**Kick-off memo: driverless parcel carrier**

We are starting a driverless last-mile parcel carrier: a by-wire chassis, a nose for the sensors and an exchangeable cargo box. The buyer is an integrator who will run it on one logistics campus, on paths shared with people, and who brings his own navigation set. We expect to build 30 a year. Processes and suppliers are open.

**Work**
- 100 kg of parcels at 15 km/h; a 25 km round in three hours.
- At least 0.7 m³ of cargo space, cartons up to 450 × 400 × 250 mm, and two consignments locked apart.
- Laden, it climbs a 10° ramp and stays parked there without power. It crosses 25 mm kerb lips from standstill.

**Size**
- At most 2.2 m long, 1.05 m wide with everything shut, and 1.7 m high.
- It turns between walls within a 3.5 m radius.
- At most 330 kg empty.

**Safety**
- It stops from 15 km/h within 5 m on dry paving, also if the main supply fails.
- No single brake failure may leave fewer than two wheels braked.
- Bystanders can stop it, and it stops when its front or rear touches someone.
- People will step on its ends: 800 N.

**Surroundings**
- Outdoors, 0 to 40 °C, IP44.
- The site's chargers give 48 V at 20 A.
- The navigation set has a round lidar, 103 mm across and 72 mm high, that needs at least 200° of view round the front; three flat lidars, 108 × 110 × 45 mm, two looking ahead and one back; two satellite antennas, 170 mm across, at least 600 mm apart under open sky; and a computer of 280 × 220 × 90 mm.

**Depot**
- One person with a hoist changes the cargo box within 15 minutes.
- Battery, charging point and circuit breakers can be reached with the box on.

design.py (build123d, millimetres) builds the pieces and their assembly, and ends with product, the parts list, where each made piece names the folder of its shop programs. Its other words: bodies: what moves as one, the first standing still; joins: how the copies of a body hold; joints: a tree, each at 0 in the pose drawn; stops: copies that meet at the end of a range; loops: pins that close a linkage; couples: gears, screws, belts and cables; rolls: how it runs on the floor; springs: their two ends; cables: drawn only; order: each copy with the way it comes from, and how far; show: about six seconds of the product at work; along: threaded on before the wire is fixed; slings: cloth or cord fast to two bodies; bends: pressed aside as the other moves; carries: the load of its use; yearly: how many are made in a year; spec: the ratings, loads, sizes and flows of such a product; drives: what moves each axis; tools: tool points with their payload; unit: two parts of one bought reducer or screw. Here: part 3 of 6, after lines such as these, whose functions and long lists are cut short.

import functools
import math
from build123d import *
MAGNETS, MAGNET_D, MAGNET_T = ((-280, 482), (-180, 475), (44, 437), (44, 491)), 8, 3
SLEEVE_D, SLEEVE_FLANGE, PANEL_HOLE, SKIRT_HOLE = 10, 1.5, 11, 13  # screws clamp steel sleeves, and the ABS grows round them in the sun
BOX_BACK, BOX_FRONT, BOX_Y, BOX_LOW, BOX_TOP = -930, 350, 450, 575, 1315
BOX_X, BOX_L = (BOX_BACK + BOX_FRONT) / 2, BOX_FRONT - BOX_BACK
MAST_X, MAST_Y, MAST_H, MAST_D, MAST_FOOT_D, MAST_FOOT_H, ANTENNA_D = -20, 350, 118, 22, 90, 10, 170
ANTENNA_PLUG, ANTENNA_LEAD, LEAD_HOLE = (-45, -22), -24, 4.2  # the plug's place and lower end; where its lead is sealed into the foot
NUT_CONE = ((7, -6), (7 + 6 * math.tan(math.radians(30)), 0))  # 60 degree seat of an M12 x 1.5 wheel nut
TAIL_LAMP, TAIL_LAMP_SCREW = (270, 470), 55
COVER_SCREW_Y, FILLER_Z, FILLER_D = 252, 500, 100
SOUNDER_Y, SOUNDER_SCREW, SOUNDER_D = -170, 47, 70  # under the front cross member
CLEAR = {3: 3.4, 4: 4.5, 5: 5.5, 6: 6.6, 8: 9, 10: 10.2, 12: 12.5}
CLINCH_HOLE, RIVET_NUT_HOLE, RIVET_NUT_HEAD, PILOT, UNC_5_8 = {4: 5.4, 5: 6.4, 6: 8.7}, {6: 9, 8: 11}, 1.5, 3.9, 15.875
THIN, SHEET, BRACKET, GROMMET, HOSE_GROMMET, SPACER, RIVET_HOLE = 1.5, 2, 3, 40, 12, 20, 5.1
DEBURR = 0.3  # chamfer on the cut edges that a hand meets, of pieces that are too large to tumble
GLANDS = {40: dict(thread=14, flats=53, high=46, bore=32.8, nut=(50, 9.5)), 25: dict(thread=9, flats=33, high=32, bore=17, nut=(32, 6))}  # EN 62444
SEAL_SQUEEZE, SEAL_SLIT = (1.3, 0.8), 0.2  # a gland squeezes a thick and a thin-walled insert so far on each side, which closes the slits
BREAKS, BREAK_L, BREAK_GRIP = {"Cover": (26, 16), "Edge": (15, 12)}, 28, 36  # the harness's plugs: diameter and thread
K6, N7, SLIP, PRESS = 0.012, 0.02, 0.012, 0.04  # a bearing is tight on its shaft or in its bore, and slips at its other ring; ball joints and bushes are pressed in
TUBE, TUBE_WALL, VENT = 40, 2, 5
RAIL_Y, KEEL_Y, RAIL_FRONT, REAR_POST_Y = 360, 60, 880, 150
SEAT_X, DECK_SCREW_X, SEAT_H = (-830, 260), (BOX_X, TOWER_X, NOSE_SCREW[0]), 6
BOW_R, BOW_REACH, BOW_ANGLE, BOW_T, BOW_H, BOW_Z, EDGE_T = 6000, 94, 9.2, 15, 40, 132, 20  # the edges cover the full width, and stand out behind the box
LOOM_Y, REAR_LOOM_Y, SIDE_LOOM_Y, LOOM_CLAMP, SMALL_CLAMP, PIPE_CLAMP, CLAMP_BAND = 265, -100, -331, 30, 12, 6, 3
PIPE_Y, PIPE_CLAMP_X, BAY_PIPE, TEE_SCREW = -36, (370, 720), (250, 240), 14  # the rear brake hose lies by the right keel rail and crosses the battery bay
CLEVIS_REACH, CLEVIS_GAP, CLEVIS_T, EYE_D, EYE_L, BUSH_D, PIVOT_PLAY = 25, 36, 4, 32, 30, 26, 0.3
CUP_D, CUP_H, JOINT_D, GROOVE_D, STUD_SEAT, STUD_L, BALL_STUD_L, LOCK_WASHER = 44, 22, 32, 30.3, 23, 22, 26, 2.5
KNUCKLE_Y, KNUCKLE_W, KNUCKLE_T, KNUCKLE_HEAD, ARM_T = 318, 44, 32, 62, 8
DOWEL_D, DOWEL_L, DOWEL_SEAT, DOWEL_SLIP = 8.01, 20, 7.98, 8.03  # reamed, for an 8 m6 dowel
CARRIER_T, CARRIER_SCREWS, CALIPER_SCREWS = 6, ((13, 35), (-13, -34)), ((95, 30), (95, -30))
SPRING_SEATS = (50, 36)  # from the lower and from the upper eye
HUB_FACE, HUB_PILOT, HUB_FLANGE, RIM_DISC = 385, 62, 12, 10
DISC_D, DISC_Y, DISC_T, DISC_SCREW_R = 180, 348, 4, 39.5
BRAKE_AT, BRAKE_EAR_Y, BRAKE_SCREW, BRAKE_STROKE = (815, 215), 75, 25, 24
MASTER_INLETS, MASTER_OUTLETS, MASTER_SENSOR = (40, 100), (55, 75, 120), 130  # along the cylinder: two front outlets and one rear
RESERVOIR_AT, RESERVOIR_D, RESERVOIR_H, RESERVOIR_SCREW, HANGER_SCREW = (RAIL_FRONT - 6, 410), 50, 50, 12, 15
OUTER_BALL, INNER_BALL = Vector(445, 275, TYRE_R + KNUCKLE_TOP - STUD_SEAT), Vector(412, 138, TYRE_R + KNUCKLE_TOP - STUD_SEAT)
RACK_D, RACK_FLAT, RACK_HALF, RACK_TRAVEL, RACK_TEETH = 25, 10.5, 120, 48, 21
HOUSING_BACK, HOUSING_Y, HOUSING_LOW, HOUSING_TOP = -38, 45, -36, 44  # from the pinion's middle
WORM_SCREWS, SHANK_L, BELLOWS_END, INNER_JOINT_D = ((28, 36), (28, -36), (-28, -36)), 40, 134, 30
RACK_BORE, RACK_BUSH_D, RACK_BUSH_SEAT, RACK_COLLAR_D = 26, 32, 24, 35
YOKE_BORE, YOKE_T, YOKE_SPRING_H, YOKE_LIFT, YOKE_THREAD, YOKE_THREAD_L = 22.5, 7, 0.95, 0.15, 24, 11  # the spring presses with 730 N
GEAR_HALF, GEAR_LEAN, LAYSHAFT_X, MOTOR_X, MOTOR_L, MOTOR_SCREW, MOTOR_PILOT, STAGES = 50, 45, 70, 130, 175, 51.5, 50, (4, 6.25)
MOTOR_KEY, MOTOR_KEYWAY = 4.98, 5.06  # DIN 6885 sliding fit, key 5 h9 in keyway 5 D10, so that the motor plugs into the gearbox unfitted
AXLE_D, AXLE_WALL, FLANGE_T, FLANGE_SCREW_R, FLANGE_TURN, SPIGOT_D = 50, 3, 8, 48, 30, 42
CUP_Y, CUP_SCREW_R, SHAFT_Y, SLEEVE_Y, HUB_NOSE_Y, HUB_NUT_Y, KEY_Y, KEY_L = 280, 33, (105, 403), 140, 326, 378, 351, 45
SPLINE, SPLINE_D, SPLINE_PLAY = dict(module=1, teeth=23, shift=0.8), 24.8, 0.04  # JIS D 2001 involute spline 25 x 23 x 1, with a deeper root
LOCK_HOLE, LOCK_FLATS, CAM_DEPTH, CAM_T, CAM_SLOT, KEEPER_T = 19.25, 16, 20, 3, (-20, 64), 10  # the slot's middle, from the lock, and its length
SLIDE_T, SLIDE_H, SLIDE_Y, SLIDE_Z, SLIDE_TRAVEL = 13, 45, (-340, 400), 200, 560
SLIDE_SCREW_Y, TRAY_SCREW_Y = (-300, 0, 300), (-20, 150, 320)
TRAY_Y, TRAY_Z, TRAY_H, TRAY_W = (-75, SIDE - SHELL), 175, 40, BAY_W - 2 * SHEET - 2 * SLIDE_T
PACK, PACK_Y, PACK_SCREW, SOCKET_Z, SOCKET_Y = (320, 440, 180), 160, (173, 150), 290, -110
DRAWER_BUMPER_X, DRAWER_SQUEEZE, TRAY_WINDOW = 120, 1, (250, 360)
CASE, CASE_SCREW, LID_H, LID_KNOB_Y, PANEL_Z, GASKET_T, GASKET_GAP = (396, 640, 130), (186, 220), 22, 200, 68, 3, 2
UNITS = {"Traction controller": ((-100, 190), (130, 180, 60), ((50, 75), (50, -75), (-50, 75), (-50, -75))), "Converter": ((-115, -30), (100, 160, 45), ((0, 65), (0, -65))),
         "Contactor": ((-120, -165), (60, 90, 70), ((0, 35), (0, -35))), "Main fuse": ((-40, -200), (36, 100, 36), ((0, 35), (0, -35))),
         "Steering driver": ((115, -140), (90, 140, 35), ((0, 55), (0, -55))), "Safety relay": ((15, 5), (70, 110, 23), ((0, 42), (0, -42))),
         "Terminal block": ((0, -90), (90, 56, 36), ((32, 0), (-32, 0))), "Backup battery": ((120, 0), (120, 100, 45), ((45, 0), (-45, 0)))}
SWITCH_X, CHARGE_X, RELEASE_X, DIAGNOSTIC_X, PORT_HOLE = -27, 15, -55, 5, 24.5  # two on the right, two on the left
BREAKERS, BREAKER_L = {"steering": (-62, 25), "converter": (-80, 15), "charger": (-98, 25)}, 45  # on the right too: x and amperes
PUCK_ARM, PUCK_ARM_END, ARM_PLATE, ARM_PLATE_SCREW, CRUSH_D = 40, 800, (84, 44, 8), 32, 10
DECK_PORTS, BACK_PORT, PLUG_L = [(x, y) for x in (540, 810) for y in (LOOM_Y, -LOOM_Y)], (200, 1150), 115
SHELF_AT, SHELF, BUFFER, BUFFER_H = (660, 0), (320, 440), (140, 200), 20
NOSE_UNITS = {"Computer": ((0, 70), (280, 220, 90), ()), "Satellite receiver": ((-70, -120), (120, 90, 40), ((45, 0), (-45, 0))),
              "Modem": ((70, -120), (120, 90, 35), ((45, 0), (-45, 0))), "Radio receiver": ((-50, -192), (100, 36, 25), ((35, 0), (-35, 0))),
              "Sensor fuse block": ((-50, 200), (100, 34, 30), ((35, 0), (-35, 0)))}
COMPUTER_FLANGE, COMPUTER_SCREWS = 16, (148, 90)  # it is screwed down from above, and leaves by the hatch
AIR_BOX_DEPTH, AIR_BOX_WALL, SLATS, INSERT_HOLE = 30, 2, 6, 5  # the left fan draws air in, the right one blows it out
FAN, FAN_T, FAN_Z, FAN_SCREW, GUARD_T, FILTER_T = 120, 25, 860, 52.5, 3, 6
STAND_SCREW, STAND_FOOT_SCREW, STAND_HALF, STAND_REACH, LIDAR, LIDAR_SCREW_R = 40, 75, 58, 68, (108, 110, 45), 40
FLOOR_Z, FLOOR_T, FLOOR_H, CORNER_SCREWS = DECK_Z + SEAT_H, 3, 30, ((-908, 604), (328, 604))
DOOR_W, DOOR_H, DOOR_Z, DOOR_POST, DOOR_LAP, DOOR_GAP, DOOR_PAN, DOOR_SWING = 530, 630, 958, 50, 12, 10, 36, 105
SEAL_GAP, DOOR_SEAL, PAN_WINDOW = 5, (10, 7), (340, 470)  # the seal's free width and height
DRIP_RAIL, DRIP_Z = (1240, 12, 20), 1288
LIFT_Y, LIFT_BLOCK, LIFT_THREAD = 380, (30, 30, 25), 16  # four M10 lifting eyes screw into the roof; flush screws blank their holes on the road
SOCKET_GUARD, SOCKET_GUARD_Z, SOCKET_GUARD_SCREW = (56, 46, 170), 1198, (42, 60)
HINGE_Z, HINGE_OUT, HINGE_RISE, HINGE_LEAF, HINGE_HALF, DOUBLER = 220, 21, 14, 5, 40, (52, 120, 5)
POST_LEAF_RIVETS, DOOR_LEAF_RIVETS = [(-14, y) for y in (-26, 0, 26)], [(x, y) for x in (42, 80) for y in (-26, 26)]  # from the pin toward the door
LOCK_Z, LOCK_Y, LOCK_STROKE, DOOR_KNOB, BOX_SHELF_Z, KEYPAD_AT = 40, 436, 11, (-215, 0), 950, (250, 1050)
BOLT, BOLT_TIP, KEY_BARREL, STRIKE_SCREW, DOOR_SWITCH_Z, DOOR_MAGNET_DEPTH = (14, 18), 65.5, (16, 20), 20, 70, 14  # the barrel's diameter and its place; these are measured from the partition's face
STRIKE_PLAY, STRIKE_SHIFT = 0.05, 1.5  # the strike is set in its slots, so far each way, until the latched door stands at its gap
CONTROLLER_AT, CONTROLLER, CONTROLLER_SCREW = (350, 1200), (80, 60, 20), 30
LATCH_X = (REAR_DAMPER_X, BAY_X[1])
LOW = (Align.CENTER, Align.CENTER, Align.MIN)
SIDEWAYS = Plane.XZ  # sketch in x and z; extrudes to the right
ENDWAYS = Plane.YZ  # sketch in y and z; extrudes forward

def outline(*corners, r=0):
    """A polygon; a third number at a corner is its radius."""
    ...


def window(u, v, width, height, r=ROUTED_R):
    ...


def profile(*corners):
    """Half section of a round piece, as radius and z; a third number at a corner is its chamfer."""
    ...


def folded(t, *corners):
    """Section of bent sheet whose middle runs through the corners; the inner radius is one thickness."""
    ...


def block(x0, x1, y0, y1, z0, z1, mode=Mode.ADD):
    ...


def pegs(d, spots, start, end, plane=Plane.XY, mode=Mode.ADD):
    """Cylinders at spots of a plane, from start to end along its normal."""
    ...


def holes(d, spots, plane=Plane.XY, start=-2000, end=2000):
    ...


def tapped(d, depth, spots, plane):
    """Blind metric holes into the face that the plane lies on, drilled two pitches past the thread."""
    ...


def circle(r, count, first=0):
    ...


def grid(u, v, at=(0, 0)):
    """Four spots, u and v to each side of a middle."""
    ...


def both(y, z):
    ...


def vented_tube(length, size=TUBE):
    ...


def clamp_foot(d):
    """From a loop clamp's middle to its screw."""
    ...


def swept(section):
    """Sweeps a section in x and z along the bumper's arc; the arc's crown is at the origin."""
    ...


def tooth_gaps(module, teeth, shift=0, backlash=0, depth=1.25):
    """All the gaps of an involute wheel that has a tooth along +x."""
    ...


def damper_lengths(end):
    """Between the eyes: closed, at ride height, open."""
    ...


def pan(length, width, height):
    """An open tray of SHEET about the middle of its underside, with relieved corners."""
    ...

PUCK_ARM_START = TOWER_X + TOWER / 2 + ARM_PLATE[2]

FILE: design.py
def make_lidar_arm():
    """It carries the puck's doubler from the tower."""
    return vented_tube(PUCK_ARM_END - PUCK_ARM_START, PUCK_ARM)


def make_lidar_arm_plate():
    with BuildPart() as part:
        extrude(window(0, 0, *ARM_PLATE[:2]), ARM_PLATE[2])
        holes(6, both(ARM_PLATE_SCREW, 0))
    return part.part


# Cargo box; x = 0 is its middle
DOOR_X = DOOR_POST + DOOR_W / 2
HINGE_X = DOOR_POST + DOOR_W + HINGE_OUT
LIFT_SPOTS = grid(BOX_L / 2 - SHEET - LIFT_BLOCK[0] / 2, LIFT_Y)


def hinge_rivets(leaf):
    """Their x and z at the front door."""
    return [(HINGE_X - x, DOOR_Z + way * HINGE_Z + y) for way in (1, -1) for x, y in leaf]


def make_box_shell(deburr=DEBURR):
    t = SHEET / 2
    with BuildPart() as part:
        extrude(ENDWAYS * folded(SHEET, (t - BOX_Y, BOX_LOW), (t - BOX_Y, BOX_TOP - t), (BOX_Y - t, BOX_TOP - t), (BOX_Y - t, BOX_LOW)), BOX_L / 2, both=True)
        extrude([SIDEWAYS * window(*at, DOOR_W, DOOR_H, 3).face() for at in both(DOOR_X, DOOR_Z)], -500, mode=Mode.SUBTRACT)
        holes(KEY_BARREL[0] + 0.4, [(way * (SHEET / 2 + KEY_BARREL[1]), DOOR_Z - way * LOCK_Z) for way in (1, -1)], SIDEWAYS, end=0)
        holes(CLEAR[10], LIFT_SPOTS)
        if deburr:
            skins = part.faces().filter_by(GeomType.CYLINDER).filter_by(lambda face: face.area > BOX_L) + part.faces().sort_by(SortBy.AREA)[-6:]
            chamfer([edge for edge in part.edges() if sum(edge in skin.edges() for skin in skins) == 1], deburr)
        holes(RIVET_HOLE, [spot for x, z in hinge_rivets(POST_LEAF_RIVETS) for spot in both(x, z)], SIDEWAYS, end=0)
        holes(CLEAR[6], [(x - BOX_X, z) for x, z in CORNER_SCREWS], SIDEWAYS)
        holes(CLEAR[12], [(MAST_X, MAST_Y), (MAST_X, -MAST_Y)])
        holes(LEAD_HOLE + 8, [(MAST_X + ANTENNA_LEAD, way * MAST_Y) for way in (1, -1)])
    return part.part


DOUBLER_X = BOX_L / 2 - SHEET - DOUBLER[0] / 2


def make_hinge_doubler():
    with BuildPart() as part:
        extrude(window(0, 0, *DOUBLER[:2], 3), DOUBLER[2])
        holes(RIVET_HOLE, [(HINGE_X - x - DOUBLER_X, y) for x, y in POST_LEAF_RIVETS])
    return part.part


def box_section():
    y = BOX_Y - SHEET
    return outline((-y, FLOOR_Z), (y, FLOOR_Z), (y, BOX_TOP - SHEET, SHEET), (-y, BOX_TOP - SHEET, SHEET))


def make_box_front_wall():
    with BuildPart() as part:
        extrude(box_section(), SHEET)
        holes(PORT_HOLE, [BACK_PORT])
        holes(CLEAR[5], grid(*SOCKET_GUARD_SCREW, (BACK_PORT[0], SOCKET_GUARD_Z)))
    return part.part


def make_box_rear_wall(deburr=DEBURR):
    with BuildPart() as part:
        extrude(box_section(), SHEET)
        if deburr:
            chamfer(part.edges().group_by(Axis.Z)[0], deburr)
        holes(20, [KEYPAD_AT])
        holes(CLEAR[4], grid(60, 35, KEYPAD_AT))
    return part.part


def make_box_partition():
    y, low, top = BOX_Y - SHEET, FLOOR_Z + FLOOR_T, BOX_TOP - SHEET
    half = [(y - 36, low), (y, low + 36), (y, top - 36), (y - 36, top)]
    with BuildPart() as part:
        extrude(outline(*half, *[(-u, v) for u, v in half[::-1]]), SHEET)
        holes(CLEAR[4], [(LOCK_Y, DOOR_Z + a * LOCK_Z + b * 20) for a in (1, -1) for b in (1, -1)])
        holes(CLEAR[4], [(CONTROLLER_AT[0] + way * CONTROLLER_SCREW, CONTROLLER_AT[1]) for way in (1, -1)])
    return part.part


def make_box_floor():
    t, y = FLOOR_T / 2, BOX_Y - SHEET - FLOOR_T / 2
    with BuildPart() as part:
        extrude(ENDWAYS * folded(FLOOR_T, (-y, FLOOR_H), (-y, t), (y, t), (y, FLOOR_H)), BOX_L / 2 - SHEET, both=True)
        holes(CLINCH_HOLE[6], [(x - BOX_X, z - FLOOR_Z) for x, z in CORNER_SCREWS], SIDEWAYS)
        holes(30.4, [(x - BOX_X, way * RAIL_Y) for x in SEAT_X for way in (1, -1)])
        holes(CLEAR[8], [(x - BOX_X, 0) for x in LATCH_X])
    return part.part


BOX_SHELF_L = (BOX_L - 3 * SHEET) / 2


def make_box_shelf():
    t, y = SHEET / 2, BOX_Y - 45
    with BuildPart() as part:
        extrude(ENDWAYS * folded(SHEET, (-y, -25), (-y, -t), (y, -t), (y, -25)), BOX_SHELF_L / 2, both=True)
    return part.part


DOOR_RIVETS = [(x - DOOR_X, z - DOOR_Z) for x, z in hinge_rivets(DOOR_LEAF_RIVETS)]
BOLT_DEPTH = BOX_Y + SEAL_GAP - LOCK_Y  # from the door's skin to the bolt's middle


def make_door_skin(deburr=DEBURR):
    with BuildPart() as part:
        extrude(window(0, 0, DOOR_W + 2 * DOOR_LAP, DOOR_H + 2 * DOOR_LAP, 10), SHEET)
        if deburr:
            chamfer(part.edges().filter_by(Plane.XY), deburr)
        holes(RIVET_HOLE, DOOR_RIVETS)
        holes(CLEAR[5], [DOOR_KNOB])
    return part.part


def make_door_pan():
    with BuildPart() as part:
        pan(DOOR_W - 2 * DOOR_GAP, DOOR_H - 2 * DOOR_GAP, DOOR_PAN)
        extrude(window(0, 0, *PAN_WINDOW, 40), SHEET, mode=Mode.SUBTRACT)
        holes(RIVET_HOLE, DOOR_RIVETS)
        holes(CLEAR[5], [DOOR_KNOB])
        extrude(ENDWAYS * window(-LOCK_Z, BOLT_DEPTH, BOLT[0] + 3, BOLT[1] + 2 * STRIKE_SHIFT + 0.4, 1), -DOOR_W, mode=Mode.SUBTRACT)
        holes(CLINCH_HOLE[5], [(way * STRIKE_SCREW - LOCK_Z, BOLT_DEPTH) for way in (1, -1)], ENDWAYS, end=0)
        holes(MAGNET_D + 0.1, [(-LOCK_Z - DOOR_SWITCH_Z, DOOR_MAGNET_DEPTH)], ENDWAYS, end=0)
    return part.part


def make_door_strike():
    """About the bolt's middle; y points into the box. Its inner edge pushes the bolt back as the door shuts."""
    with BuildPart() as part:
        extrude(outline((-30, 5 - BOLT_DEPTH), (30, 5 - BOLT_DEPTH), (30, DOOR_PAN - BOLT_DEPTH), (-30, DOOR_PAN - BOLT_DEPTH), r=3), SHEET)
        extrude(window(0, STRIKE_PLAY - 0.75, BOLT[0] + 3, BOLT[1] + 1.5, 0.5), SHEET, mode=Mode.SUBTRACT)
        with BuildSketch():
            with Locations(*both(STRIKE_SCREW, 0)):
                SlotCenterToCenter(2 * STRIKE_SHIFT, CLEAR[5], rotation=90)
        extrude(amount=SHEET, mode=Mode.SUBTRACT)
    return part.part


def make_door_gasket():
    """A hollow D of sponge rubber at its free height, drawn solid"""
    width, height = DOOR_SEAL
    with BuildPart() as part:
        extrude(window(0, 0, DOOR_W + 2 * width + 2, DOOR_H + 2 * width + 2, width + 4), height)
        extrude(window(0, 0, DOOR_W + 2, DOOR_H + 2, 4), height, mode=Mode.SUBTRACT)
        fillet(part.faces().sort_by(Axis.Z)[-1].edges(), width / 2 - 1)
    return part.part


def make_drip_rail():
    """Its back and its underside are y = 0 and z = 0; it sheds the roof's water past both doors."""
    length, out, high = DRIP_RAIL
    with BuildPart() as part:
        extrude(ENDWAYS * outline((0, 0), (out, 0, 3), (out, 8), (out - 1, 8), (out - 1, 1, 2), (1, 1), (1, high), (0, high)), length / 2, both=True)
    return part.part


def make_lifting_block():
    """It is welded to the roof, which is z = 0, and to an end wall."""
    with BuildPart() as part:
        Box(*LIFT_BLOCK, align=(Align.CENTER, Align.CENTER, Align.MAX))
        tapped(10, LIFT_THREAD, [(0, 0)], Plane.XY)
    return part.part


def make_socket_guard():
    """It keeps parcels and hands off the back of the socket and its leads; the front wall is x = 0."""
    t, (width, depth, height) = SHEET / 2, SOCKET_GUARD
    half = [(-t, SOCKET_GUARD_SCREW[0] + 10), (-t, width / 2), (t - depth, width / 2)]
    with BuildPart() as part:
        extrude(folded(SHEET, *half, *[(x, -y) for x, y in half[::-1]]), height / 2, both=True)
        holes(CLINCH_HOLE[5], grid(*SOCKET_GUARD_SCREW), ENDWAYS)
    return part.part


def make_box_seat():
    with BuildPart() as part:
        revolve(profile((4.5, 0), (25, 0, 0.5), (25, SEAT_H, 0.5), (15, SEAT_H), (15, SEAT_H + 4), (10, 22), (7.5, 22), (7.5, 12), (4.5, 12)), Axis.Z)
    return part.part


def make_latch_pad():
    with BuildPart() as part:
        pegs(36, [(0, 0)], 0, SEAT_H)
        holes(CLEAR[8], [(0, 0)])
    return part.part


def make_antenna_foot():
    with BuildPart() as part:
        revolve(profile((CLEAR[12] / 2, 0), (MAST_FOOT_D / 2, 0), (MAST_FOOT_D / 2, MAST_FOOT_H, 3), (CLEAR[12] / 2, MAST_FOOT_H)), Axis.Z)
        holes(LEAD_HOLE, [(ANTENNA_LEAD, 0)])
    return part.part


def make_antenna_stalk():
    """M12 below, 5/8-11 UNC above."""
    r, top = MAST_D / 2, MAST_H + 17
    with BuildPart() as part:
        revolve(profile((0, -30), (6, -30, 1.2), (6, -4), (4.8, -4), (4.8, 0), (r, 0, 0.5), (r, MAST_H, 0.5), (6.3, MAST_H), (6.3, MAST_H + 4), (UNC_5_8 / 2, MAST_H + 4), (UNC_5_8 / 2, top, 1.6), (0, top)), Axis.Z)
    return part.part


# Bought parts
def hexagon(flats, z0, z1):
    with BuildSketch(Plane.XY.offset(z0)) as section:
        RegularPolygon(flats / 2, 6, major_radius=False)
    extrude(section.sketch, z1 - z0)


def turned(*corners):
    with BuildPart() as part:
        revolve(profile(*corners), Axis.Z)
    return part.part


def ring(bore, outside, z0, z1):
    return turned((bore / 2, z0), (outside / 2, z0), (outside / 2, z1), (bore / 2, z1))


def make_socket_screw(d, length, button=False):
    """ISO 4762, or ISO 7380 with a button head."""
    r, high, key = {3: (2.85, 1.65, 2), 4: (3.8, 2.2, 2.5), 5: (4.75, 2.75, 3), 6: (5.25, 3.3, 4), 8: (7, 4.4, 5)}[d] if button else {5: (4.25, 5, 4), 6: (5, 6, 5), 8: (6.5, 8, 6)}[d]
    head = [(r, 0.15 * high), (0.88 * r, 0.45 * high), (0.68 * r, 0.78 * high), (0.46 * r, high)] if button else [(r, high, d / 10)]
    with BuildPart() as part:
        revolve(profile((0, -length), (d / 2, -length, 0.5), (d / 2, 0), (r, 0), *head, (0, high)), Axis.Z)
        with BuildSketch(Plane.XY.offset(0.45 * high)):
            RegularPolygon(key / 2, 6, major_radius=False)
        extrude(amount=high, mode=Mode.SUBTRACT)
    return part.part


def make_button_screw(d, length):
    return make_socket_screw(d, length, button=True)


def make_set_screw(d, length):
    """ISO 4026."""
    with BuildPart() as part:
        revolve(profile((0, -length), (d / 2, -length, 0.15 * d), (d / 2, 0, 0.08 * d), (0, 0)), Axis.Z)
        with BuildSketch():
            RegularPolygon(d / 4, 6, major_radius=False)
        extrude(amount=-0.4 * d, mode=Mode.SUBTRACT)
    return part.part


def make_tapping_screw():
    with BuildPart() as part:
        revolve(profile((0, -13), (0.5, -13), (2.4, -9.2), (2.4, 0), (4.55, 0), (4.55, 2.3), (3, 3.9), (0, 3.9)), Axis.Z)
        block(-2.2, 2.2, -0.5, 0.5, 1.8, 4, Mode.SUBTRACT)
        block(-0.5, 0.5, -2.2, 2.2, 1.8, 4, Mode.SUBTRACT)
    return part.part


FLATS = {8: 13, 10: 16, 12: 18, 16: 24, 20: 24}


def make_bolt(d, length):
    with BuildPart() as part:
        revolve(profile((0, -length), (d / 2, -length, 0.6), (d / 2, 0), (0, 0)), Axis.Z)
        hexagon(FLATS[d], 0, {8: 5.3, 10: 6.4}[d])
    return part.part


def make_nut(d, high, collar=0.0):
    with BuildPart() as part:
        hexagon(FLATS[d], 0, high)
        if collar:
            pegs(0.92 * FLATS[d], [(0, 0)], high, high + collar)
        holes(d, [(0, 0)])
    return part.part


def make_flange_nut():
    with BuildPart() as part:
        hexagon(FLATS[16], 0, 13)
        revolve(profile((0, 0), (16, 0), (17.2, 0.6), (17.2, 2.4), (12, 4.5), (11, 13), (11, 18, 1), (0, 18)), Axis.Z)
        holes(16, [(0, 0)])
    return part.part


def make_wheel_nut():
    with BuildPart() as part:
        hexagon(19, 2, 14)
        revolve(Plane.XZ * outline((0, NUT_CONE[0][1]), *NUT_CONE, (NUT_CONE[1][0], 2), (9, 2), (9, 24, 8), (0, 24)), Axis.Z)
        holes(12, [(0, 0)], end=15)
    return part.part

def make_clinch_nut(d):
    r, high = {5: (4.35, 2), 6: (5.5, 4)}[d]
    return turned((d / 2, -0.9), (CLINCH_HOLE[d] / 2, -0.9), (CLINCH_HOLE[d] / 2, 0), (r, 0), (r, high), (d / 2, high))


RIVET_NUTS = {6: (13, 14, 6.5), 8: (16, 16.5, 8)}  # head, depth, thread


def make_rivet_nut(d):
    (head, depth, thread), r = RIVET_NUTS[d], RIVET_NUT_HOLE[d] / 2 - 0.05
    return turned((d / 2, -depth), (r, -depth, 0.4), (r, 0), (head / 2, 0), (head / 2, RIVET_NUT_HEAD), (d / 2 + 0.55, RIVET_NUT_HEAD), (d / 2 + 0.55, thread - depth), (d / 2, thread - depth))


def make_rivet(d, grip):
    return turned((0, -grip - 0.6 * d), (d / 2, -grip - 0.45 * d), (0.875 * d, -grip), (d / 2, -grip), (d / 2, 0), (0.875 * d, 0), (d / 2, 0.45 * d), (0, 0.6 * d))


BEARINGS = {6205: (25, 33.6, 52, 15), 6004: (20, 27, 42, 12), 6002: (15, 20.4, 32, 9)}


def make_inner_ring(size):
    bore, split_d, _, width = BEARINGS[size]
    return ring(bore, split_d, 0, width)


def make_outer_ring(size):
    _, split_d, outside, width = BEARINGS[size]
    return turned((split_d / 2 + 0.3, 0), (outside / 2, 0, 0.3), (outside / 2, width, 0.3), (split_d / 2 + 0.3, width))


def make_key(width, height, length):
    with BuildPart() as part:
        with BuildSketch():
            SlotOverall(length, width)
        extrude(amount=height)
        chamfer(part.faces().sort_by(Axis.Z)[0].edges() + part.faces().sort_by(Axis.Z)[-1].edges(), 0.3)
    return part.part


def make_shaft_seal():
    """30 x 42 x 7; the lip and its spring face the oil at +z."""
    case = [(0.93, 0), (1, 0.1), (1, 0.9), (0.93, 1), (0.76, 1), (0.72, 0.95), (0.72, 0.28)]
    lip = [(0.3, 0.28), (0.25, 0.42), (0.3, 0.56), (0.3, 0.76), (0.36, 0.8), (0.36, 0.88), (0.3, 0.95), (0.23, 0.95), (0, 0.72), (0.205, 0.28), (0.22, 0)]
    with BuildPart() as part:
        with BuildSketch(Plane.XZ):
            add(outline(*[(15 + 6 * a, 7 * b) for a, b in case], *[(15 + 5.6 * a, 7 * b) for a, b in lip]))
            with Locations((15 + 5.6 * 0.34, 7 * 0.66)):
                Circle(7 * 0.07)
        revolve(axis=Axis.Z)
    return part.part


def make_grommet(hole, bore):
    r = hole / 2
    return turned((bore / 2, -SHEET - 2), (r + 2, -SHEET - 2, 1.2), (r + 2, -SHEET), (r, -SHEET), (r, 0), (r + 3, 0), (r + 3, 2, 0.8), (bore / 2, 2))


def make_gland(d):
    """With its sealing ring and dome nut; the panel's face is z = 0."""
    size = GLANDS[d]
    flats, high = size["flats"], size["high"]
    with BuildPart() as part:
        revolve(profile((0, -size["thread"]), (d / 2, -size["thread"], 0.7), (d / 2, 0), (flats / 2 - 0.5, 0), (flats / 2 - 0.5, high, high / 8), (0, high)), Axis.Z)
        hexagon(flats, 1, high / 4)
        hexagon(flats, high / 3, 2 * high / 3)
        holes(size["bore"], [(0, 0)])
    return part.part


def make_gland_nut(d):
    flats, high = GLANDS[d]["nut"]
    with BuildPart() as part:
        hexagon(flats, 0, high)
        holes(d, [(0, 0)])
    return part.part


def slit_seal(gland_d, cables):
    """At its free size. It has a hole for each cable, slit to the rim, so that it goes round leads whose plugs have passed the empty gland."""
    size, others = GLANDS[gland_d], [spot for spot, _ in cables if spot.length]
    free = max(map(Vector, circle(1, 16)), key=lambda way: min((round(way.get_angle(spot)) for spot in others), default=0))
    thin = gland_d < 40 or len(cables) > 4
    with BuildPart() as part:
        pegs(size["bore"] + 2 * SEAL_SQUEEZE[thin], [(0, 0)], size["high"] - gland_d / 2 - 2, size["high"] - 2)
        for spot, d in cables:
            holes(d, [spot])
            with Locations(Plane(spot, x_dir=spot if spot.length else free, z_dir=(0, 0, 1))):
                Box(size["bore"], SEAL_SLIT, size["high"], align=(Align.MIN, Align.CENTER, Align.MIN), mode=Mode.SUBTRACT)
    return part.part


def make_port_seal(port):
    plane, ways = PORTS[port]
    return slit_seal(40, [(Vector(shift.dot(plane.x_dir), shift.dot(plane.y_dir)), d) for shift, d in ways])


def make_break_socket(kind):
    """It stands on its foot; the leads go into its side."""
    d, bore = BREAKS[kind]
    with BuildPart() as part:
        extrude(window(0, 0, d + 10, d + 10), 3)
        pegs(d, [(0, 0)], 3, BREAK_L)
        holes(bore, [(0, 0)], start=BREAK_L - 12)
    return part.part


def make_break_plug(kind):
    r, thread_r = [d / 2 for d in BREAKS[kind]]
    return turned((0, -10), (thread_r, -10, 0.8), (thread_r, 0), (r, 0, 1), (r, BREAK_GRIP, 1), (0, BREAK_GRIP))


def make_wheel_stud():
    return turned((0, -HUB_FLANGE - 4), (9, -HUB_FLANGE - 4, 1), (9, -HUB_FLANGE), (6.5, -HUB_FLANGE), (6.5, -0.5), (6, 0), (6, RIM_DISC + 12, 1), (0, RIM_DISC + 12))


def make_ball_stud(length):
    """About the ball's centre."""
    with BuildPart() as part:
        Sphere(11)
        revolve(profile((0, 0), (5.5, 0), (5.5, STUD_SEAT - 5), (6, STUD_SEAT), (6, STUD_SEAT + length, 1), (0, STUD_SEAT + length)), Axis.Z)
        hexagon(16, STUD_SEAT - 5, STUD_SEAT)
    return part.part


def ball_socket(top):
    Sphere(11.04, mode=Mode.SUBTRACT)
    revolve(profile((0, 4), (9.6, 4), (14.7, top), (0, top)), Axis.Z, mode=Mode.SUBTRACT)


def make_ball_joint_socket():
    """With a DIN 471 groove above the cup."""
    r, z, groove = (JOINT_D + PRESS) / 2, CUP_H / 2, GROOVE_D / 2
    with BuildPart() as part:
        revolve(profile((0, -z - 3), (r + 3, -z - 3, 1), (r + 3, -z), (r, -z), (r, z), (groove, z), (groove, z + 1.6), (r, z + 1.6), (r, z + 4.2, 0.8), (0, z + 4.2)), Axis.Z)
        ball_socket(z + 4.2)
    return part.part


def make_circlip():
    """DIN 471, 32 x 1.5."""
    r = GROOVE_D / 2
    with BuildPart() as part:
        pegs(2 * r + 5.8, [(0, 0.7)], 0, 1.5)
        pegs(5, both(4.9, -r - 2), 0, 1.5)
        holes(2.5, both(4.9, -r - 2))
        holes(GROOVE_D, [(0, 0)])
        block(-2.5, 2.5, -30, 0, 0, 1.5, Mode.SUBTRACT)
    return part.part


def make_pivot_bush():
    """Steel shell and rubber, which is bonded to the sleeve and stands out at both ends."""
    r, z, end = (BUSH_D + PRESS) / 2, EYE_L / 2, (CLEVIS_GAP - PIVOT_PLAY) / 2 - 0.1
    return turned((8, -end), (11, -end, 1), (11, -z), (r, -z, 0.5), (r, z, 0.5), (11, z), (11, end, 1), (8, end))


def make_pivot_sleeve():
    z = (CLEVIS_GAP - PIVOT_PLAY) / 2
    return turned((CLEAR[10] / 2, -z, 0.5), (7.98, -z, 0.8), (7.98, z, 0.8), (CLEAR[10] / 2, z, 0.5))


def make_inner_tie_rod_socket():
    """An axial joint, about the ball's centre; its M12 end goes into the rack."""
    r, back = INNER_JOINT_D / 2, RACK_HALF - INNER_BALL.Y
    with BuildPart() as part:
        revolve(profile((0, back - 16), (6, back - 16, 1), (6, back), (r, back, 0.5), (r, 7), (0, 7)), Axis.Z)
        ball_socket(7)
    return part.part


def make_inner_tie_rod_stud():
    with BuildPart() as part:
        Sphere(11)
        revolve(profile((0, 0), (5, 0), (5, 15), (8, 19), (8, SHANK_L, 0.8), (0, SHANK_L)), Axis.Z)
        holes(12, [(0, 0)], start=SHANK_L - 20)
    return part.part


def make_tie_rod_socket():
    r, z = JOINT_D / 2, CUP_H / 2
    with BuildPart() as part:
        revolve(profile((0, -z - 3), (r, -z - 3, 3), (r, z, 0.8), (0, z)), Axis.Z)
        pegs(18, [(0, 0)], 12, SHANK_L, ENDWAYS)
        holes(12, [(0, 0)], ENDWAYS, start=SHANK_L - 20)
        ball_socket(z)
    return part.part


def damper_eye(z):
    pegs(26, [(0, z)], 0.2 - CLEVIS_GAP / 2, CLEVIS_GAP / 2 - 0.2, ENDWAYS)
    holes(10.1, [(0, z)], ENDWAYS)


def damper_heights(end):
    """Top of the tube, and top of the piston at ride height."""
    closed, ride, opened = damper_lengths(end)
    top = closed - SPRING_SEATS[1] - 14
    return top, top - 12 - (opened - ride)


def make_damper_body(end):
    """From the lower eye along z; the pins lie along x."""
    (top, _), seat = damper_heights(end), SPRING_SEATS[0]
    with BuildPart() as part:
        revolve(profile((0, 8), (8, 8), (8, 20), (17, 26), (17, seat - 6), (31, seat - 6), (31, seat), (20.5, seat), (20.5, seat + 5), (17, seat + 5), (17, top, 2),
                        (6.04, top), (6.04, top - 12), (14, top - 12), (14, seat + 10), (0, seat + 10)), Axis.Z)
        damper_eye(0)
    return part.part


def make_damper_rod(end):
    """With its bump stop; the tip is M10."""
    (_, piston), seat = damper_heights(end), damper_lengths(end)[1] - SPRING_SEATS[1]
    return turned((0, piston - 10), (13.96, piston - 10), (13.96, piston), (6, piston), (6, seat - 14), (14, seat - 14, 2), (14, seat - 5), (5, seat - 5), (5, seat + 10, 0.8), (0, seat + 10))


def make_damper_head():
    """z = 0 is the spring's seat."""
    with BuildPart() as part:
        revolve(profile((0, -5), (20.5, -5, 0.5), (20.5, 0), (31, 0), (31, 6), (8, 8), (8, SPRING_SEATS[1] - 8), (0, SPRING_SEATS[1] - 8)), Axis.Z)
        holes(10, [(0, 0)], end=13)
        damper_eye(SPRING_SEATS[1])
    return part.part


def make_caliper():
    """About the wheel's axis, on the carrier's face."""
    slot = DISC_Y - KNUCKLE_Y - CARRIER_T
    with BuildPart() as part:
        revolve((Plane.XZ * outline((73, 4, 3), (88, 4), (88, 0), (112, 0, 4), (112, 47, 10), (73, 47, 3))).rotate(Axis.Z, -25), Axis.Z, 50)
        pegs(34, [(91, 0)], 2, 50)
        holes(DISC_D + 4, [(0, 0)], start=slot - 0.3, end=slot + DISC_T + 0.3)
        holes(8, CALIPER_SCREWS, end=17)
    return part.part


def make_yoke_spring():
    """DIN 2093 B 20, as fitted; it is 1.35 high when free."""
    rise = YOKE_SPRING_H - 0.8
    return turned((5.1, 0), (10, rise), (10, YOKE_SPRING_H), (5.1, 0.8))


def make_yoke_plug():
    """Its flat end is z = 0. It is run up to the yoke, and backed off by the lift."""
    with BuildPart() as part:
        revolve(profile((0, 0), (YOKE_THREAD / 2, 0, 1), (YOKE_THREAD / 2, 14, 1), (0, 14)), Axis.Z)
        with BuildSketch(Plane.XY.offset(6.5)):
            RegularPolygon(6, 6, major_radius=False)
        extrude(amount=8, mode=Mode.SUBTRACT)
    return part.part


def make_bellows():
    """Its ends are stretched over the bush's collar and over the inner joint. The band clips that come with it are left out"""
    length, cuff, neck = BELLOWS_END - HOUSING_Y, 0.97 * RACK_COLLAR_D / 2, 0.97 * INNER_JOINT_D / 2
    folds = [(26 if k % 2 else 20, 8 + k * (length - 18) / 14) for k in range(1, 15)]
    return turned((21, 0), (21, 8), *folds, (neck + 1.5, length - 8), (neck + 1.5, length), (neck, length), (neck, length - 9), *[(r - 1.2, z - 0.5) for r, z in folds[::-1]], (19.5, 7), (cuff, 7), (cuff, 0))


def make_steering_motor():
    """Worm gear motor with an absolute encoder; its flange stands on z = 0."""
    with BuildPart() as part:
        extrude(window(0, 0, 74, 88, 8), 8)
        extrude(window(0, 0, 62, 58, 14), 72)
        pegs(46, [(-30, 44)], -30, 29, SIDEWAYS)
        pegs(64, [(-30, 44)], -170, -29, SIDEWAYS)
        pegs(40, [(0, 0)], 72, 88)
        holes(30.1, [(0, 0)], end=64)
        holes(50.4, [(0, 0)], start=35.8, end=52.2)
        holes(CLEAR[6], WORM_SCREWS)
    return part.part


def make_steering_output():
    with BuildPart() as part:
        pegs(30, [(0, 0)], 6, 62)
        pegs(50, [(0, 0)], 36, 52)
        holes(14, [(0, 0)])
        block(0, 9.3, -2.5, 2.5, 0, 70, Mode.SUBTRACT)
    return part.part


def brake_flange():
    extrude(window(0, 0, 2 * BRAKE_SCREW + 18, 38, 12), 8)
    pegs(23.8, [(0, 0)], -BRACKET, 0)
    holes(CLEAR[6], both(BRAKE_SCREW, 0))


def make_brake_actuator():
    with BuildPart() as part:
        brake_flange()
        revolve(profile((0, 8), (16, 8), (16, 60), (19, 63), (19, 140, 2), (0, 140)), Axis.Z)
        holes(16.08, [(0, 0)], end=10)
        holes(22, [(0, 0)], start=10, end=20 + BRAKE_STROKE)
    return part.part


def make_brake_actuator_rod():
    return turned((0, 20 + BRAKE_STROKE), (10.9, 20 + BRAKE_STROKE), (10.9, 10 + BRAKE_STROKE), (8, 10 + BRAKE_STROKE), (8, -BRAKE_EAR_Y, 1), (4, -BRAKE_EAR_Y), (4, 16 - BRAKE_EAR_Y), (0, 16 - BRAKE_EAR_Y))


def make_master_cylinder():
    """Tandem cylinder; its inlets and pressure sensor point up, along y, and its outlets along x. The floating piston isn't drawn"""
    with BuildPart() as part:
        brake_flange()
        pegs(30, [(0, 0)], 8, 145)
        pegs(14, [(0, z) for z in MASTER_INLETS], -21, -10, SIDEWAYS)
        pegs(16, [(0, z) for z in MASTER_OUTLETS], 10, 18, ENDWAYS)
        pegs(18, [(0, MASTER_SENSOR)], -42, -10, SIDEWAYS)
        holes(10.2, [(0, 0)], end=6)
        holes(19.06, [(0, 0)], start=6, end=46 + BRAKE_STROKE)
    return part.part


def make_brake_reservoir():
    """Its back is at x = 0; the level switch is in its cap."""
    x = RESERVOIR_D / 2 + 2
    with BuildPart() as part:
        pegs(RESERVOIR_D, [(x, 0)], 0, RESERVOIR_H)
        pegs(36, [(x, 0)], RESERVOIR_H, RESERVOIR_H + 12)
        pegs(9, [(x, 10), (x, -10)], -10, 0)
        block(0, 14, -20, 20, RESERVOIR_H / 2 - 8, RESERVOIR_H / 2 + 8)
        holes(5, both(RESERVOIR_SCREW, RESERVOIR_H / 2), ENDWAYS, end=9)
    return part.part


def make_brake_tee():
    """It lies on z = 0; the inlet is on top, the outlets toward x."""
    with BuildPart() as part:
        extrude(window(0, 0, 32, 14, 2), 16)
        extrude(window(0, TEE_SCREW - 2, 14, 20, 6), 5)
        holes(CLEAR[5], [(0, TEE_SCREW)])
    return part.part


def make_filler_hatch():
    """A ring and the cover that screws into it, as one piece"""
    r = FILLER_D / 2
    with BuildPart() as part:
        revolve(profile((r - 3, -10), (r - 0.1, -10, 0.5), (r - 0.1, 0), (r + 10, 0), (r + 10, 3, 2), (r - 2, 3), (r - 2, 2), (r - 3, 2), (r - 3, 3), (0, 3), (0, -1), (r - 3, -1)), Axis.Z)
        extrude(Plane.XY.offset(1) * window(0, 0, 30, 4, 1), 3, mode=Mode.SUBTRACT)
    return part.part


def make_master_piston():
    return turned((0, 46), (9.5, 46), (9.5, 6), (5, 6), (5, -BRAKE_EAR_Y), (4, -BRAKE_EAR_Y), (4, -BRAKE_EAR_Y - 14, 0.8), (0, -BRAKE_EAR_Y - 14))


MOTOR_SCREWS = grid(MOTOR_SCREW, MOTOR_SCREW, (MOTOR_X, 0))
GEAR_ROOM, GEARBOX_SCREWS, GEARBOX_DOWELS = GEAR_HALF - 16, circle(FLANGE_SCREW_R, 4, 45 + FLANGE_TURN), circle(FLANGE_SCREW_R, 2, FLANGE_TURN)


def make_transaxle_case():
    """Two helical stages and a bevel differential in oil; x runs from the axle to the motor."""
    with BuildPart() as part:
        extrude(outline((-70, -66, 60), (MOTOR_X + 66, -66, 16), (MOTOR_X + 66, 66, 16), (-70, 66, 60)), GEAR_HALF, both=True)
        chamfer(part.edges().filter_by(Axis.Z, reverse=True), 4)
        pegs(10, [(60, 0)], 66, 84, SIDEWAYS)  # breather
        revolve(profile((0, -GEAR_HALF - 6), (SPIGOT_D / 2 - 0.02, -GEAR_HALF - 6, 1), (SPIGOT_D / 2 - 0.02, GEAR_HALF + 6, 1), (0, GEAR_HALF + 6)), Axis.Z)
        for d, x in ((123, 0), (102, LAYSHAFT_X), (40, MOTOR_X)):
            holes(d, [(x, 0)], start=-GEAR_ROOM, end=GEAR_ROOM)
        holes(35.06, [(0, 0)])
        holes(17.06, [(LAYSHAFT_X, 0)], start=-GEAR_ROOM - 10, end=GEAR_ROOM + 10)
        holes(24.06, [(MOTOR_X, 0)], start=0)
        holes(MOTOR_PILOT + 0.04, [(MOTOR_X, 0)], start=GEAR_HALF - 3.5)
        for way in (1, -1):
            holes(8, GEARBOX_SCREWS, start=way * (GEAR_ROOM + 1), end=way * GEAR_HALF)
            holes(DOWEL_SEAT, GEARBOX_DOWELS, start=way * (GEAR_HALF + FLANGE_T - DOWEL_L - 1), end=way * GEAR_HALF)
        holes(8, MOTOR_SCREWS, start=GEAR_ROOM + 1)
    return part.part


def output_socket():
    """JIS D 2001 involute spline 25 x 23 x 1."""
    with BuildSketch(Plane.XY.offset(SHAFT_Y[0] - 2)) as section:
        Circle(12.5)
        add(tooth_gaps(**SPLINE, backlash=-0.02, depth=SPLINE["shift"]), mode=Mode.SUBTRACT)
    extrude(section.sketch, SLEEVE_Y - SHAFT_Y[0] + 2, mode=Mode.SUBTRACT)


WHEEL_R, CROWN_R = [centres * ratio / (ratio + 1) for centres, ratio in zip((MOTOR_X - LAYSHAFT_X, LAYSHAFT_X), STAGES)]


def make_differential():
    """Crown wheel, cage and left output."""
    low = 0.2 - GEAR_ROOM
    with BuildPart() as part:
        revolve(profile((17.55, low), (CROWN_R, low, 1), (CROWN_R, -12, 1), (38, -12), (38, 14, 6), (17.5, 14), (17.5, GEAR_ROOM - 3), (20, GEAR_ROOM - 3), (20, -low), (17.5, -low), (17.5, SLEEVE_Y, 1),
                        (0, SLEEVE_Y), (0, 0), (27, 0), (27, -20.2), (17.55, -20.2)), Axis.Z)
        output_socket()
    return part.part


def make_right_output():
    with BuildPart() as part:
        revolve(profile((0, 0.2), (26, 0.2, 8), (26, 20), (17.5, 20), (17.5, SLEEVE_Y, 1), (0, SLEEVE_Y)), Axis.Z)
        output_socket()
    return part.part


def make_layshaft():
    small, end = LAYSHAFT_X - CROWN_R - 0.3, GEAR_ROOM - 0.2
    return turned((0, -end - 9), (8.5, -end - 9), (8.5, -end), (small, -end), (small, -12), (8.5, -12), (8.5, 18), (WHEEL_R, 18), (WHEEL_R, end), (8.5, end), (8.5, end + 9), (0, end + 9))


def make_input_pinion():
    with BuildPart() as part:
        r = MOTOR_X - LAYSHAFT_X - WHEEL_R - 0.3
        revolve(profile((0, 0.1 - GEAR_ROOM), (r, 0.1 - GEAR_ROOM), (r, GEAR_ROOM), (12, GEAR_ROOM), (12, GEAR_HALF - 3.6), (0, GEAR_HALF - 3.6)), Axis.Z)
        holes(14, [(0, 0)], start=20)
        block(0, 9.3, -MOTOR_KEYWAY / 2, MOTOR_KEYWAY / 2, 20, GEAR_HALF, Mode.SUBTRACT)
    return part.part


BRAKE_SCREWS, PARKING_D, PARKING_L, RELEASE_R = circle(45, 3, 60), 103, 42.8, 85


def make_motor_stator():
    """Its flange stands on z = 0."""
    with BuildPart() as part:
        extrude(window(0, 0, 128, 128, 12), 12)
        revolve(profile((0, -3), (MOTOR_PILOT / 2, -3, 0.8), (MOTOR_PILOT / 2, 0), (0, 0)), Axis.Z)
        revolve(profile((0, 12), (56, 12), *[(r, 24 + 12 * k + dz) for k in range(11) for r, dz in ((56, 0), (61, 1), (61, 6), (56, 7))], (56, MOTOR_L), (0, MOTOR_L)), Axis.Z)
        holes(20.06, [(0, 0)])
        holes(66, [(0, 0)], start=22, end=MOTOR_L - 22)
        holes(CLEAR[8], grid(MOTOR_SCREW, MOTOR_SCREW))
        holes(5, BRAKE_SCREWS, start=MOTOR_L - 14)
    return part.part


def make_motor_rotor():
    """With a key at each end."""
    with BuildPart() as part:
        revolve(profile((0, -28), (6.98, -28, 1), (6.98, -3), (10, -3), (10, 22.2), (32.5, 22.2), (32.5, MOTOR_L - 22.2), (10, MOTOR_L - 22.2), (10, MOTOR_L), (9.48, MOTOR_L), (9.48, MOTOR_L + 22, 1), (0, MOTOR_L + 22)), Axis.Z)
        block(4, 9, -MOTOR_KEY / 2, MOTOR_KEY / 2, -25, -7)
        block(6, 12, -2.98, 2.98, MOTOR_L + 2, MOTOR_L + 20)
    return part.part


def make_parking_brake():
    """Closed at the back, and sealed on the motor. With its hand release: a lever toward +x, and a lug for the cable's sheath."""
    with BuildPart() as part:
        pegs(PARKING_D, [(0, 0)], 0, PARKING_L)
        block(45, RELEASE_R + 9, -8, 8, 1, 6)
        block(45, RELEASE_R + 7, -6, 6, 32, 37)
        holes(80, [(0, 0)], end=7.4)
        holes(30.2, [(0, 0)], end=PARKING_L - 10)
        holes(5.3, BRAKE_SCREWS)
        holes(3, [(RELEASE_R, 0)])
    return part.part


def make_parking_brake_rotor():
    with BuildPart() as part:
        revolve(profile((9.5, 0.2), (39, 0.2), (39, 7.2), (15, 7.2), (15, 20), (9.5, 20)), Axis.Z)
        block(0, 12.3, -3, 3, 0, 20, Mode.SUBTRACT)
    return part.part


def make_slide_channel():
    """Its back is at x = 0."""
    z, (back, front) = SLIDE_H / 2, SLIDE_Y
    with BuildPart() as part:
        block(0, SLIDE_T - 1.5, back, front, -z, z)
        block(4, 9.1, back + 5, front, -19, 19, Mode.SUBTRACT)
        block(9, SLIDE_T, back + 5, front, -14.1, 14.1, Mode.SUBTRACT)
        block(4, 6.5, back + 15 + SLIDE_TRAVEL, back + 25 + SLIDE_TRAVEL, -3.5, 3.5)  # stop
        holes(5, [(y, 0) for y in SLIDE_SCREW_Y], ENDWAYS, end=4)
    return part.part


def make_slide_runner():
    back, front = SLIDE_Y
    with BuildPart() as part:
        block(4.1, 9, back + 5, front, -18.9, 18.9)
        block(9, SLIDE_T, back + 5, front, -14, 14)
        block(4, 6.8, back + 15, front, -4, 4, Mode.SUBTRACT)
        holes(5, [(y, 0) for y in TRAY_SCREW_Y], ENDWAYS)
    return part.part


BLADE_Y, BLADE_Z = SOCKET_Y + 2 - PACK_Y, SOCKET_Z - TRAY_Z - SHEET


def make_battery():
    x, y = PACK[0] / 2, PACK[1] / 2
    with BuildPart() as part:
        extrude(window(0, 0, *PACK[:2], 12), PACK[2])
        chamfer(part.edges().group_by(Axis.Z)[-1], 5)
        block(-x - 23, x + 23, 30 - y, y - 30, 0, 4)
        block(-24, 24, BLADE_Y, -y, BLADE_Z - 8, BLADE_Z + 8)  # blind-mate plug
        for way in (1, -1):  # sunken grips
            extrude(Plane.XY.offset(PACK[2]) * window(0, way * (y - 70), 120, 90, 10), -40, mode=Mode.SUBTRACT)
            pegs(16, [(way * (y - 70), PACK[2] - 8)], -60, 60, ENDWAYS)
        holes(CLEAR[6], grid(*PACK_SCREW))
    return part.part


def make_battery_socket():
    """z points to the battery from the back of its bar."""
    with BuildPart() as part:
        extrude(window(0, 0, 104, 32, 6), -4)
        extrude(window(0, 0, 60, 26, 3), 22, both=True)
        block(-24.05, 24.05, -8.05, 8.05, SHEET + 1, 30, Mode.SUBTRACT)
        holes(CLEAR[5], both(42, 0))
    return part.part


DRAWER_BUMPER_L = PACK_Y - PACK[1] / 2 - SOCKET_Y + DRAWER_SQUEEZE


def make_drawer_bumper():
    """z = 0 is the socket bar's face; it is screwed out until the pack squeezes it."""
    return turned((0, -18), (4, -18, 0.6), (4, DRAWER_BUMPER_L - 20), (11, DRAWER_BUMPER_L - 20), (11, DRAWER_BUMPER_L, 2), (0, DRAWER_BUMPER_L))


def make_cam_lock():
    with BuildPart() as part:
        revolve(profile((6.05, -CAM_DEPTH + 0.2), (9.5, -CAM_DEPTH + 0.2), (9.5, 0), (11.5, 0), (11.5, 3, 1), (7.5, 3), (7.5, 0), (6.05, 0)), Axis.Z)
        for way in (1, -1):
            block(-10, 10, *sorted((way * LOCK_FLATS / 2, way * 10)), -CAM_DEPTH, 0, Mode.SUBTRACT)
    return part.part


def make_cam_lock_plug():
    with BuildPart() as part:
        revolve(profile((0, -CAM_DEPTH), (6, -CAM_DEPTH), (6, 0.1), (7.4, 0.1), (7.4, 3), (0, 3)), Axis.Z)
        block(-3, 3, -3, 3, -CAM_DEPTH - 2.8, -CAM_DEPTH)
        block(-0.8, 0.8, -4, 4, -4, 4, Mode.SUBTRACT)
        holes(4, [(0, 0)], end=8 - CAM_DEPTH)
    return part.part


def make_cam_lock_cam():
    with BuildPart() as part:
        extrude(Plane.XY.offset(-CAM_DEPTH) * window(22, 0, 64, 18, 6), -CAM_T)
        block(-3.02, 3.02, -3.02, 3.02, -30, 0, Mode.SUBTRACT)
        for way in (1, -1):  # ramps, which draw the drawer in
            extrude(ENDWAYS.offset(18) * outline((way * 2, -CAM_DEPTH), (way * 10, -CAM_DEPTH), (way * 10, -CAM_DEPTH - 1.6)), 40, mode=Mode.SUBTRACT)
    return part.part


def make_panel_nut(d):
    with BuildPart() as part:
        hexagon(d + 5, 0, 4)
        holes(d, [(0, 0)])
    return part.part


def make_unit(name, fins=0, aerial=0):
    """An electronic unit in its case, on its tapped underside; aerial is the length of its whip."""
    _, (length, width, height), screws = {**UNITS, **NOSE_UNITS}[name]
    with BuildPart() as part:
        extrude(window(0, 0, length, width, 6), height)
        for k in range(fins):
            x = (k - (fins - 1) / 2) * (length - 24) / fins
            block(x - 3, x + 3, -width, width, height - 12, height, Mode.SUBTRACT)
        if aerial:
            pegs(10, [(-10, 0)], height, height + aerial)
        if screws:
            holes(5, screws, end=11)
    return part.part


def make_computer():
    (length, width, _), case = NOSE_UNITS["Computer"][1], make_unit("Computer", fins=16)
    with BuildPart() as part:
        add(case)
        extrude(window(0, 0, length + 2 * COMPUTER_FLANGE, width, 6), BRACKET)
        holes(CLEAR[5], grid(*COMPUTER_SCREWS))
    return part.part


def make_barrel(d, depth, head, high):
    """A part that is held in one panel hole by a nut; the panel's face is z = 0."""
    return turned((0, -depth), (d / 2, -depth, 1), (d / 2, 0), (head / 2, 0), (head / 2, high, 1), (d / 2 - 2, high), (d / 2 - 2, high - 0.8), (0, high - 0.8))


def make_box_socket():
    with BuildPart() as part:
        add(make_barrel(24, 16, 32, 8))
        holes(16, [(0, 0)], start=-6)
    return part.part


def make_box_plug():
    """It reaches from inside the nose to the socket, whose panel is z = 0."""
    return turned((0, -4), (8, -4, 0.8), (8, 8), (16, 8, 2), (16, PLUG_L, 2), (0, PLUG_L))


def make_panel_sleeve(length):
    r = SLEEVE_D / 2
    return turned((3.2, -length), (r, -length), (r, 0), (9, 0), (9, SLEEVE_FLANGE, 0.5), (3.2, SLEEVE_FLANGE))


PILLAR_L = CASE[2] + GASKET_GAP - SHEET


def make_lid_pillar():
    with BuildPart() as part:
        hexagon(8, 0, PILLAR_L)
        pegs(5, [(0, 0)], -8, 0)
        holes(5, [(0, 0)], start=PILLAR_L - 10)
    return part.part


def make_liner_pillar(length):
    with BuildPart() as part:
        hexagon(10, 0, length)
        pegs(6, [(0, 0)], -15, 0)
        holes(6, [(0, 0)], start=length - 16)
    return part.part


def make_loop_clamp(d):
    """Its foot lies on z = 0 and points along +x; the bundle runs along y."""
    with BuildPart() as part:
        pegs(d + 2 * CLAMP_BAND - 0.4, [(0, d / 2 + CLAMP_BAND)], -7, 7, SIDEWAYS)
        block(0, clamp_foot(d) + 7, -6, 6, 0, SHEET)
        holes(d, [(0, d / 2 + CLAMP_BAND)], SIDEWAYS)
        holes(5.3, [(clamp_foot(d), 0)])
    return part.part


def make_service_switch():
    with BuildPart() as part:
        add(make_barrel(24, 40, 40, 6))
        block(-17, 17, -4, 4, 5, 26)
    return part.part


def make_brake_release():
    with BuildPart() as part:
        add(make_barrel(24, 20, 32, 4))
        pegs(12, [(0, 0)], 3, 18)
        pegs(10, [(0, 20)], -22, 22, ENDWAYS)
    return part.part


def make_stop_button():
    return turned((0, -47), (11, -47, 1), (11, 0), (14.75, 0), (14.75, 11), (8, 11), (8, 20), (20, 22), (20, 33), (14, 38), (0, 39))


def make_solid_state_lidar():
    """It looks along x, and stands on z = 0."""
    length, width, height = LIDAR
    with BuildPart() as part:
        extrude(window(0, 0, length, width, 10), height)
        block(length / 2 - 1, length, -42, 42, 6, height - 6, Mode.SUBTRACT)
        for x in range(-40, 21, 10):
            block(x - 2, x + 2, -width, width, height - 4, height, Mode.SUBTRACT)
        holes(5, circle(LIDAR_SCREW_R, 4, 45), end=10)
    return part.part


def make_safety_edge():
    back = BOW_T / 2
    with BuildPart() as part:
        swept(outline((back, -17), (back + EDGE_T, -17, 12), (back + EDGE_T, 17, 12), (back, 17)))
        for way in (1, -1):
            holes(8, [(0, 0)], edge_end(way), -18, 1)
    return part.part


def bow_end(way, r):
    angle = math.radians(way * BOW_ANGLE / 2)
    return Plane((r * math.cos(angle) - BOW_R, r * math.sin(angle), 0), x_dir=(0, 0, 1), z_dir=(-way * math.sin(angle), way * math.cos(angle), 0))


def edge_end(way):
    return bow_end(way, BOW_R + (BOW_T + EDGE_T) / 2)


def make_bow_plug():
    with BuildPart() as part:
        extrude(window(0, 0, BOW_H, BOW_T, 1.5 * TUBE_WALL), 3)
        extrude(window(0, 0, BOW_H - 2 * TUBE_WALL + 0.05, BOW_T - 2 * TUBE_WALL + 0.05, 1.5), -9)
    return part.part


def make_head_lamp():
    with BuildPart() as part:
        extrude(window(0, 0, 90, 18, 5), 8)
        with GridLocations(21, 0, 4, 1):
            Cylinder(7, 13, align=LOW)
    return part.part


def make_tail_lamp():
    with BuildPart() as part:
        extrude(window(0, 0, 150, 44, 14), 12)
        chamfer(part.edges().group_by(Axis.Z)[-1], 3)
        holes(4, both(TAIL_LAMP_SCREW, 0), end=9)
    return part.part


def make_cable_clip():
    with BuildPart() as part:
        extrude(window(0, 0, 14, 20, 3), 14)
        holes(4, [(0, 0)], end=7)
        holes(5, [(0, 10.5)], ENDWAYS)
    return part.part


def make_sounder():
    """Its flange lies on z = 0."""
    r = SOUNDER_D / 2
    with BuildPart() as part:
        extrude(window(0, 0, 2 * SOUNDER_SCREW + 16, 26, 8), 3)
        revolve(profile((0, 0), (r, 0), (r, 42, 2), (r - 6, 42), (8, 22), (0, 22)), Axis.Z)
        holes(5.3, both(SOUNDER_SCREW, 0))
    return part.part


def make_breaker():
    """Its body lies behind the panel, whose back is z = 0."""
    with BuildPart() as part:
        extrude(window(0, 0, 15, 29, 1), -BREAKER_L)
        pegs(10, [(0, 0)], 0, 11)
        pegs(6, [(0, 0)], 11, 16)
    return part.part


def make_breaker_cap():
    return turned((5, 0), (7, 0), (7, 8), (5.5, 9), (5.5, 19, 1.5), (0, 19), (0, 18), (4.5, 18), (4.5, 8), (5, 8))


def make_buffer():
    with BuildPart() as part:
        pegs(25, [(0, 0)], 0, BUFFER_H)
        pegs(6, [(0, 0)], -18, 0)
        holes(6, [(0, 0)], start=BUFFER_H - 9)
    return part.part


def make_fan():
    with BuildPart() as part:
        extrude(window(0, 0, FAN, FAN, 7), FAN_T)
        holes(FAN - 5, [(0, 0)])
        pegs(44, [(0, 0)], 0, 23)
        with Locations((0, 0, 1)):
            Box(FAN - 2, 5, 2)
            Box(5, FAN - 2, 2)
        with PolarLocations(37, 7), Locations(Pos(0, 0, 13) * Rot(35, 0, 0)):
            Box(36, 26, 1.5)
        holes(4.3, grid(FAN_SCREW, FAN_SCREW))
    return part.part


def grille(z0, z1):
    """Cuts the slots of a grille over a fan."""
    with BuildSketch(Plane.XY.offset(z0)) as slots:
        Circle(FAN / 2 - 3)
        with GridLocations(7.5, 0, 14, 1):
            Rectangle(1.5, FAN, mode=Mode.SUBTRACT)
        Rectangle(FAN, 2, mode=Mode.SUBTRACT)
    extrude(slots.sketch, z1 - z0, mode=Mode.SUBTRACT)


def make_fan_guard():
    with BuildPart() as part:
        extrude(window(0, 0, FAN + 2, FAN + 2, 6), GUARD_T)
        grille(0, GUARD_T)
        holes(CLEAR[4], grid(FAN_SCREW, FAN_SCREW))
    return part.part


def make_filter_cover():
    """It holds the mat on the guard, behind whose edge its four barbs catch; z = 0 is the fan's face."""
    half, top = FAN / 2 + 1.1, GUARD_T + FILTER_T
    with BuildPart() as part:
        extrude(Plane.XY.offset(-2) * window(0, 0, 2 * half + 2.4, 2 * half + 2.4, 7.3), top + 3.5)
        extrude(Plane.XY.offset(-2) * window(0, 0, 2 * half, 2 * half, 6.1), top + 2, mode=Mode.SUBTRACT)
        grille(top, top + 1.5)
        for turn in range(0, 360, 90):
            extrude((SIDEWAYS * outline((half, 0), (half - 0.5, 0), (half, -2))).rotate(Axis.Z, turn), 8, both=True)
    return part.part


def make_insert():
    return ring(4, INSERT_HOLE, -6, 0)


DOOR_LEAF = SEAL_GAP + SHEET - HINGE_RISE  # underside of the door's leaf


def make_hinge_post_leaf():
    """The pin lies along y; x points to the door, z outward."""
    with BuildPart() as part:
        block(-38, 5, -HINGE_HALF, HINGE_HALF, -HINGE_RISE, HINGE_LEAF - HINGE_RISE)
        for y0, y1 in ((-HINGE_HALF, -18.2), (18.2, HINGE_HALF)):
            block(-6.5, 5, y0, y1, -HINGE_RISE, 0)
            pegs(13, [(0, 0)], -y1, -y0, SIDEWAYS)
            with Locations(Rot(0, -DOOR_SWING, 0)):  # stop
                block(0, 17, y0, y1, DOOR_LEAF + HINGE_LEAF, 4)
        pegs(7, [(0, 0)], -HINGE_HALF, HINGE_HALF, SIDEWAYS)
        holes(RIVET_HOLE, POST_LEAF_RIVETS)
    return part.part


def make_hinge_door_leaf():
    with BuildPart() as part:
        block(8, DOOR_LEAF_RIVETS[-1][0] + 10, -HINGE_HALF, HINGE_HALF, DOOR_LEAF, DOOR_LEAF + HINGE_LEAF)
        block(0, 14, -18, 18, DOOR_LEAF, 2)
        pegs(13, [(0, 0)], -18, 18, SIDEWAYS)
        holes(7.06, [(0, 0)], SIDEWAYS)
        holes(RIVET_HOLE, DOOR_LEAF_RIVETS)
    return part.part
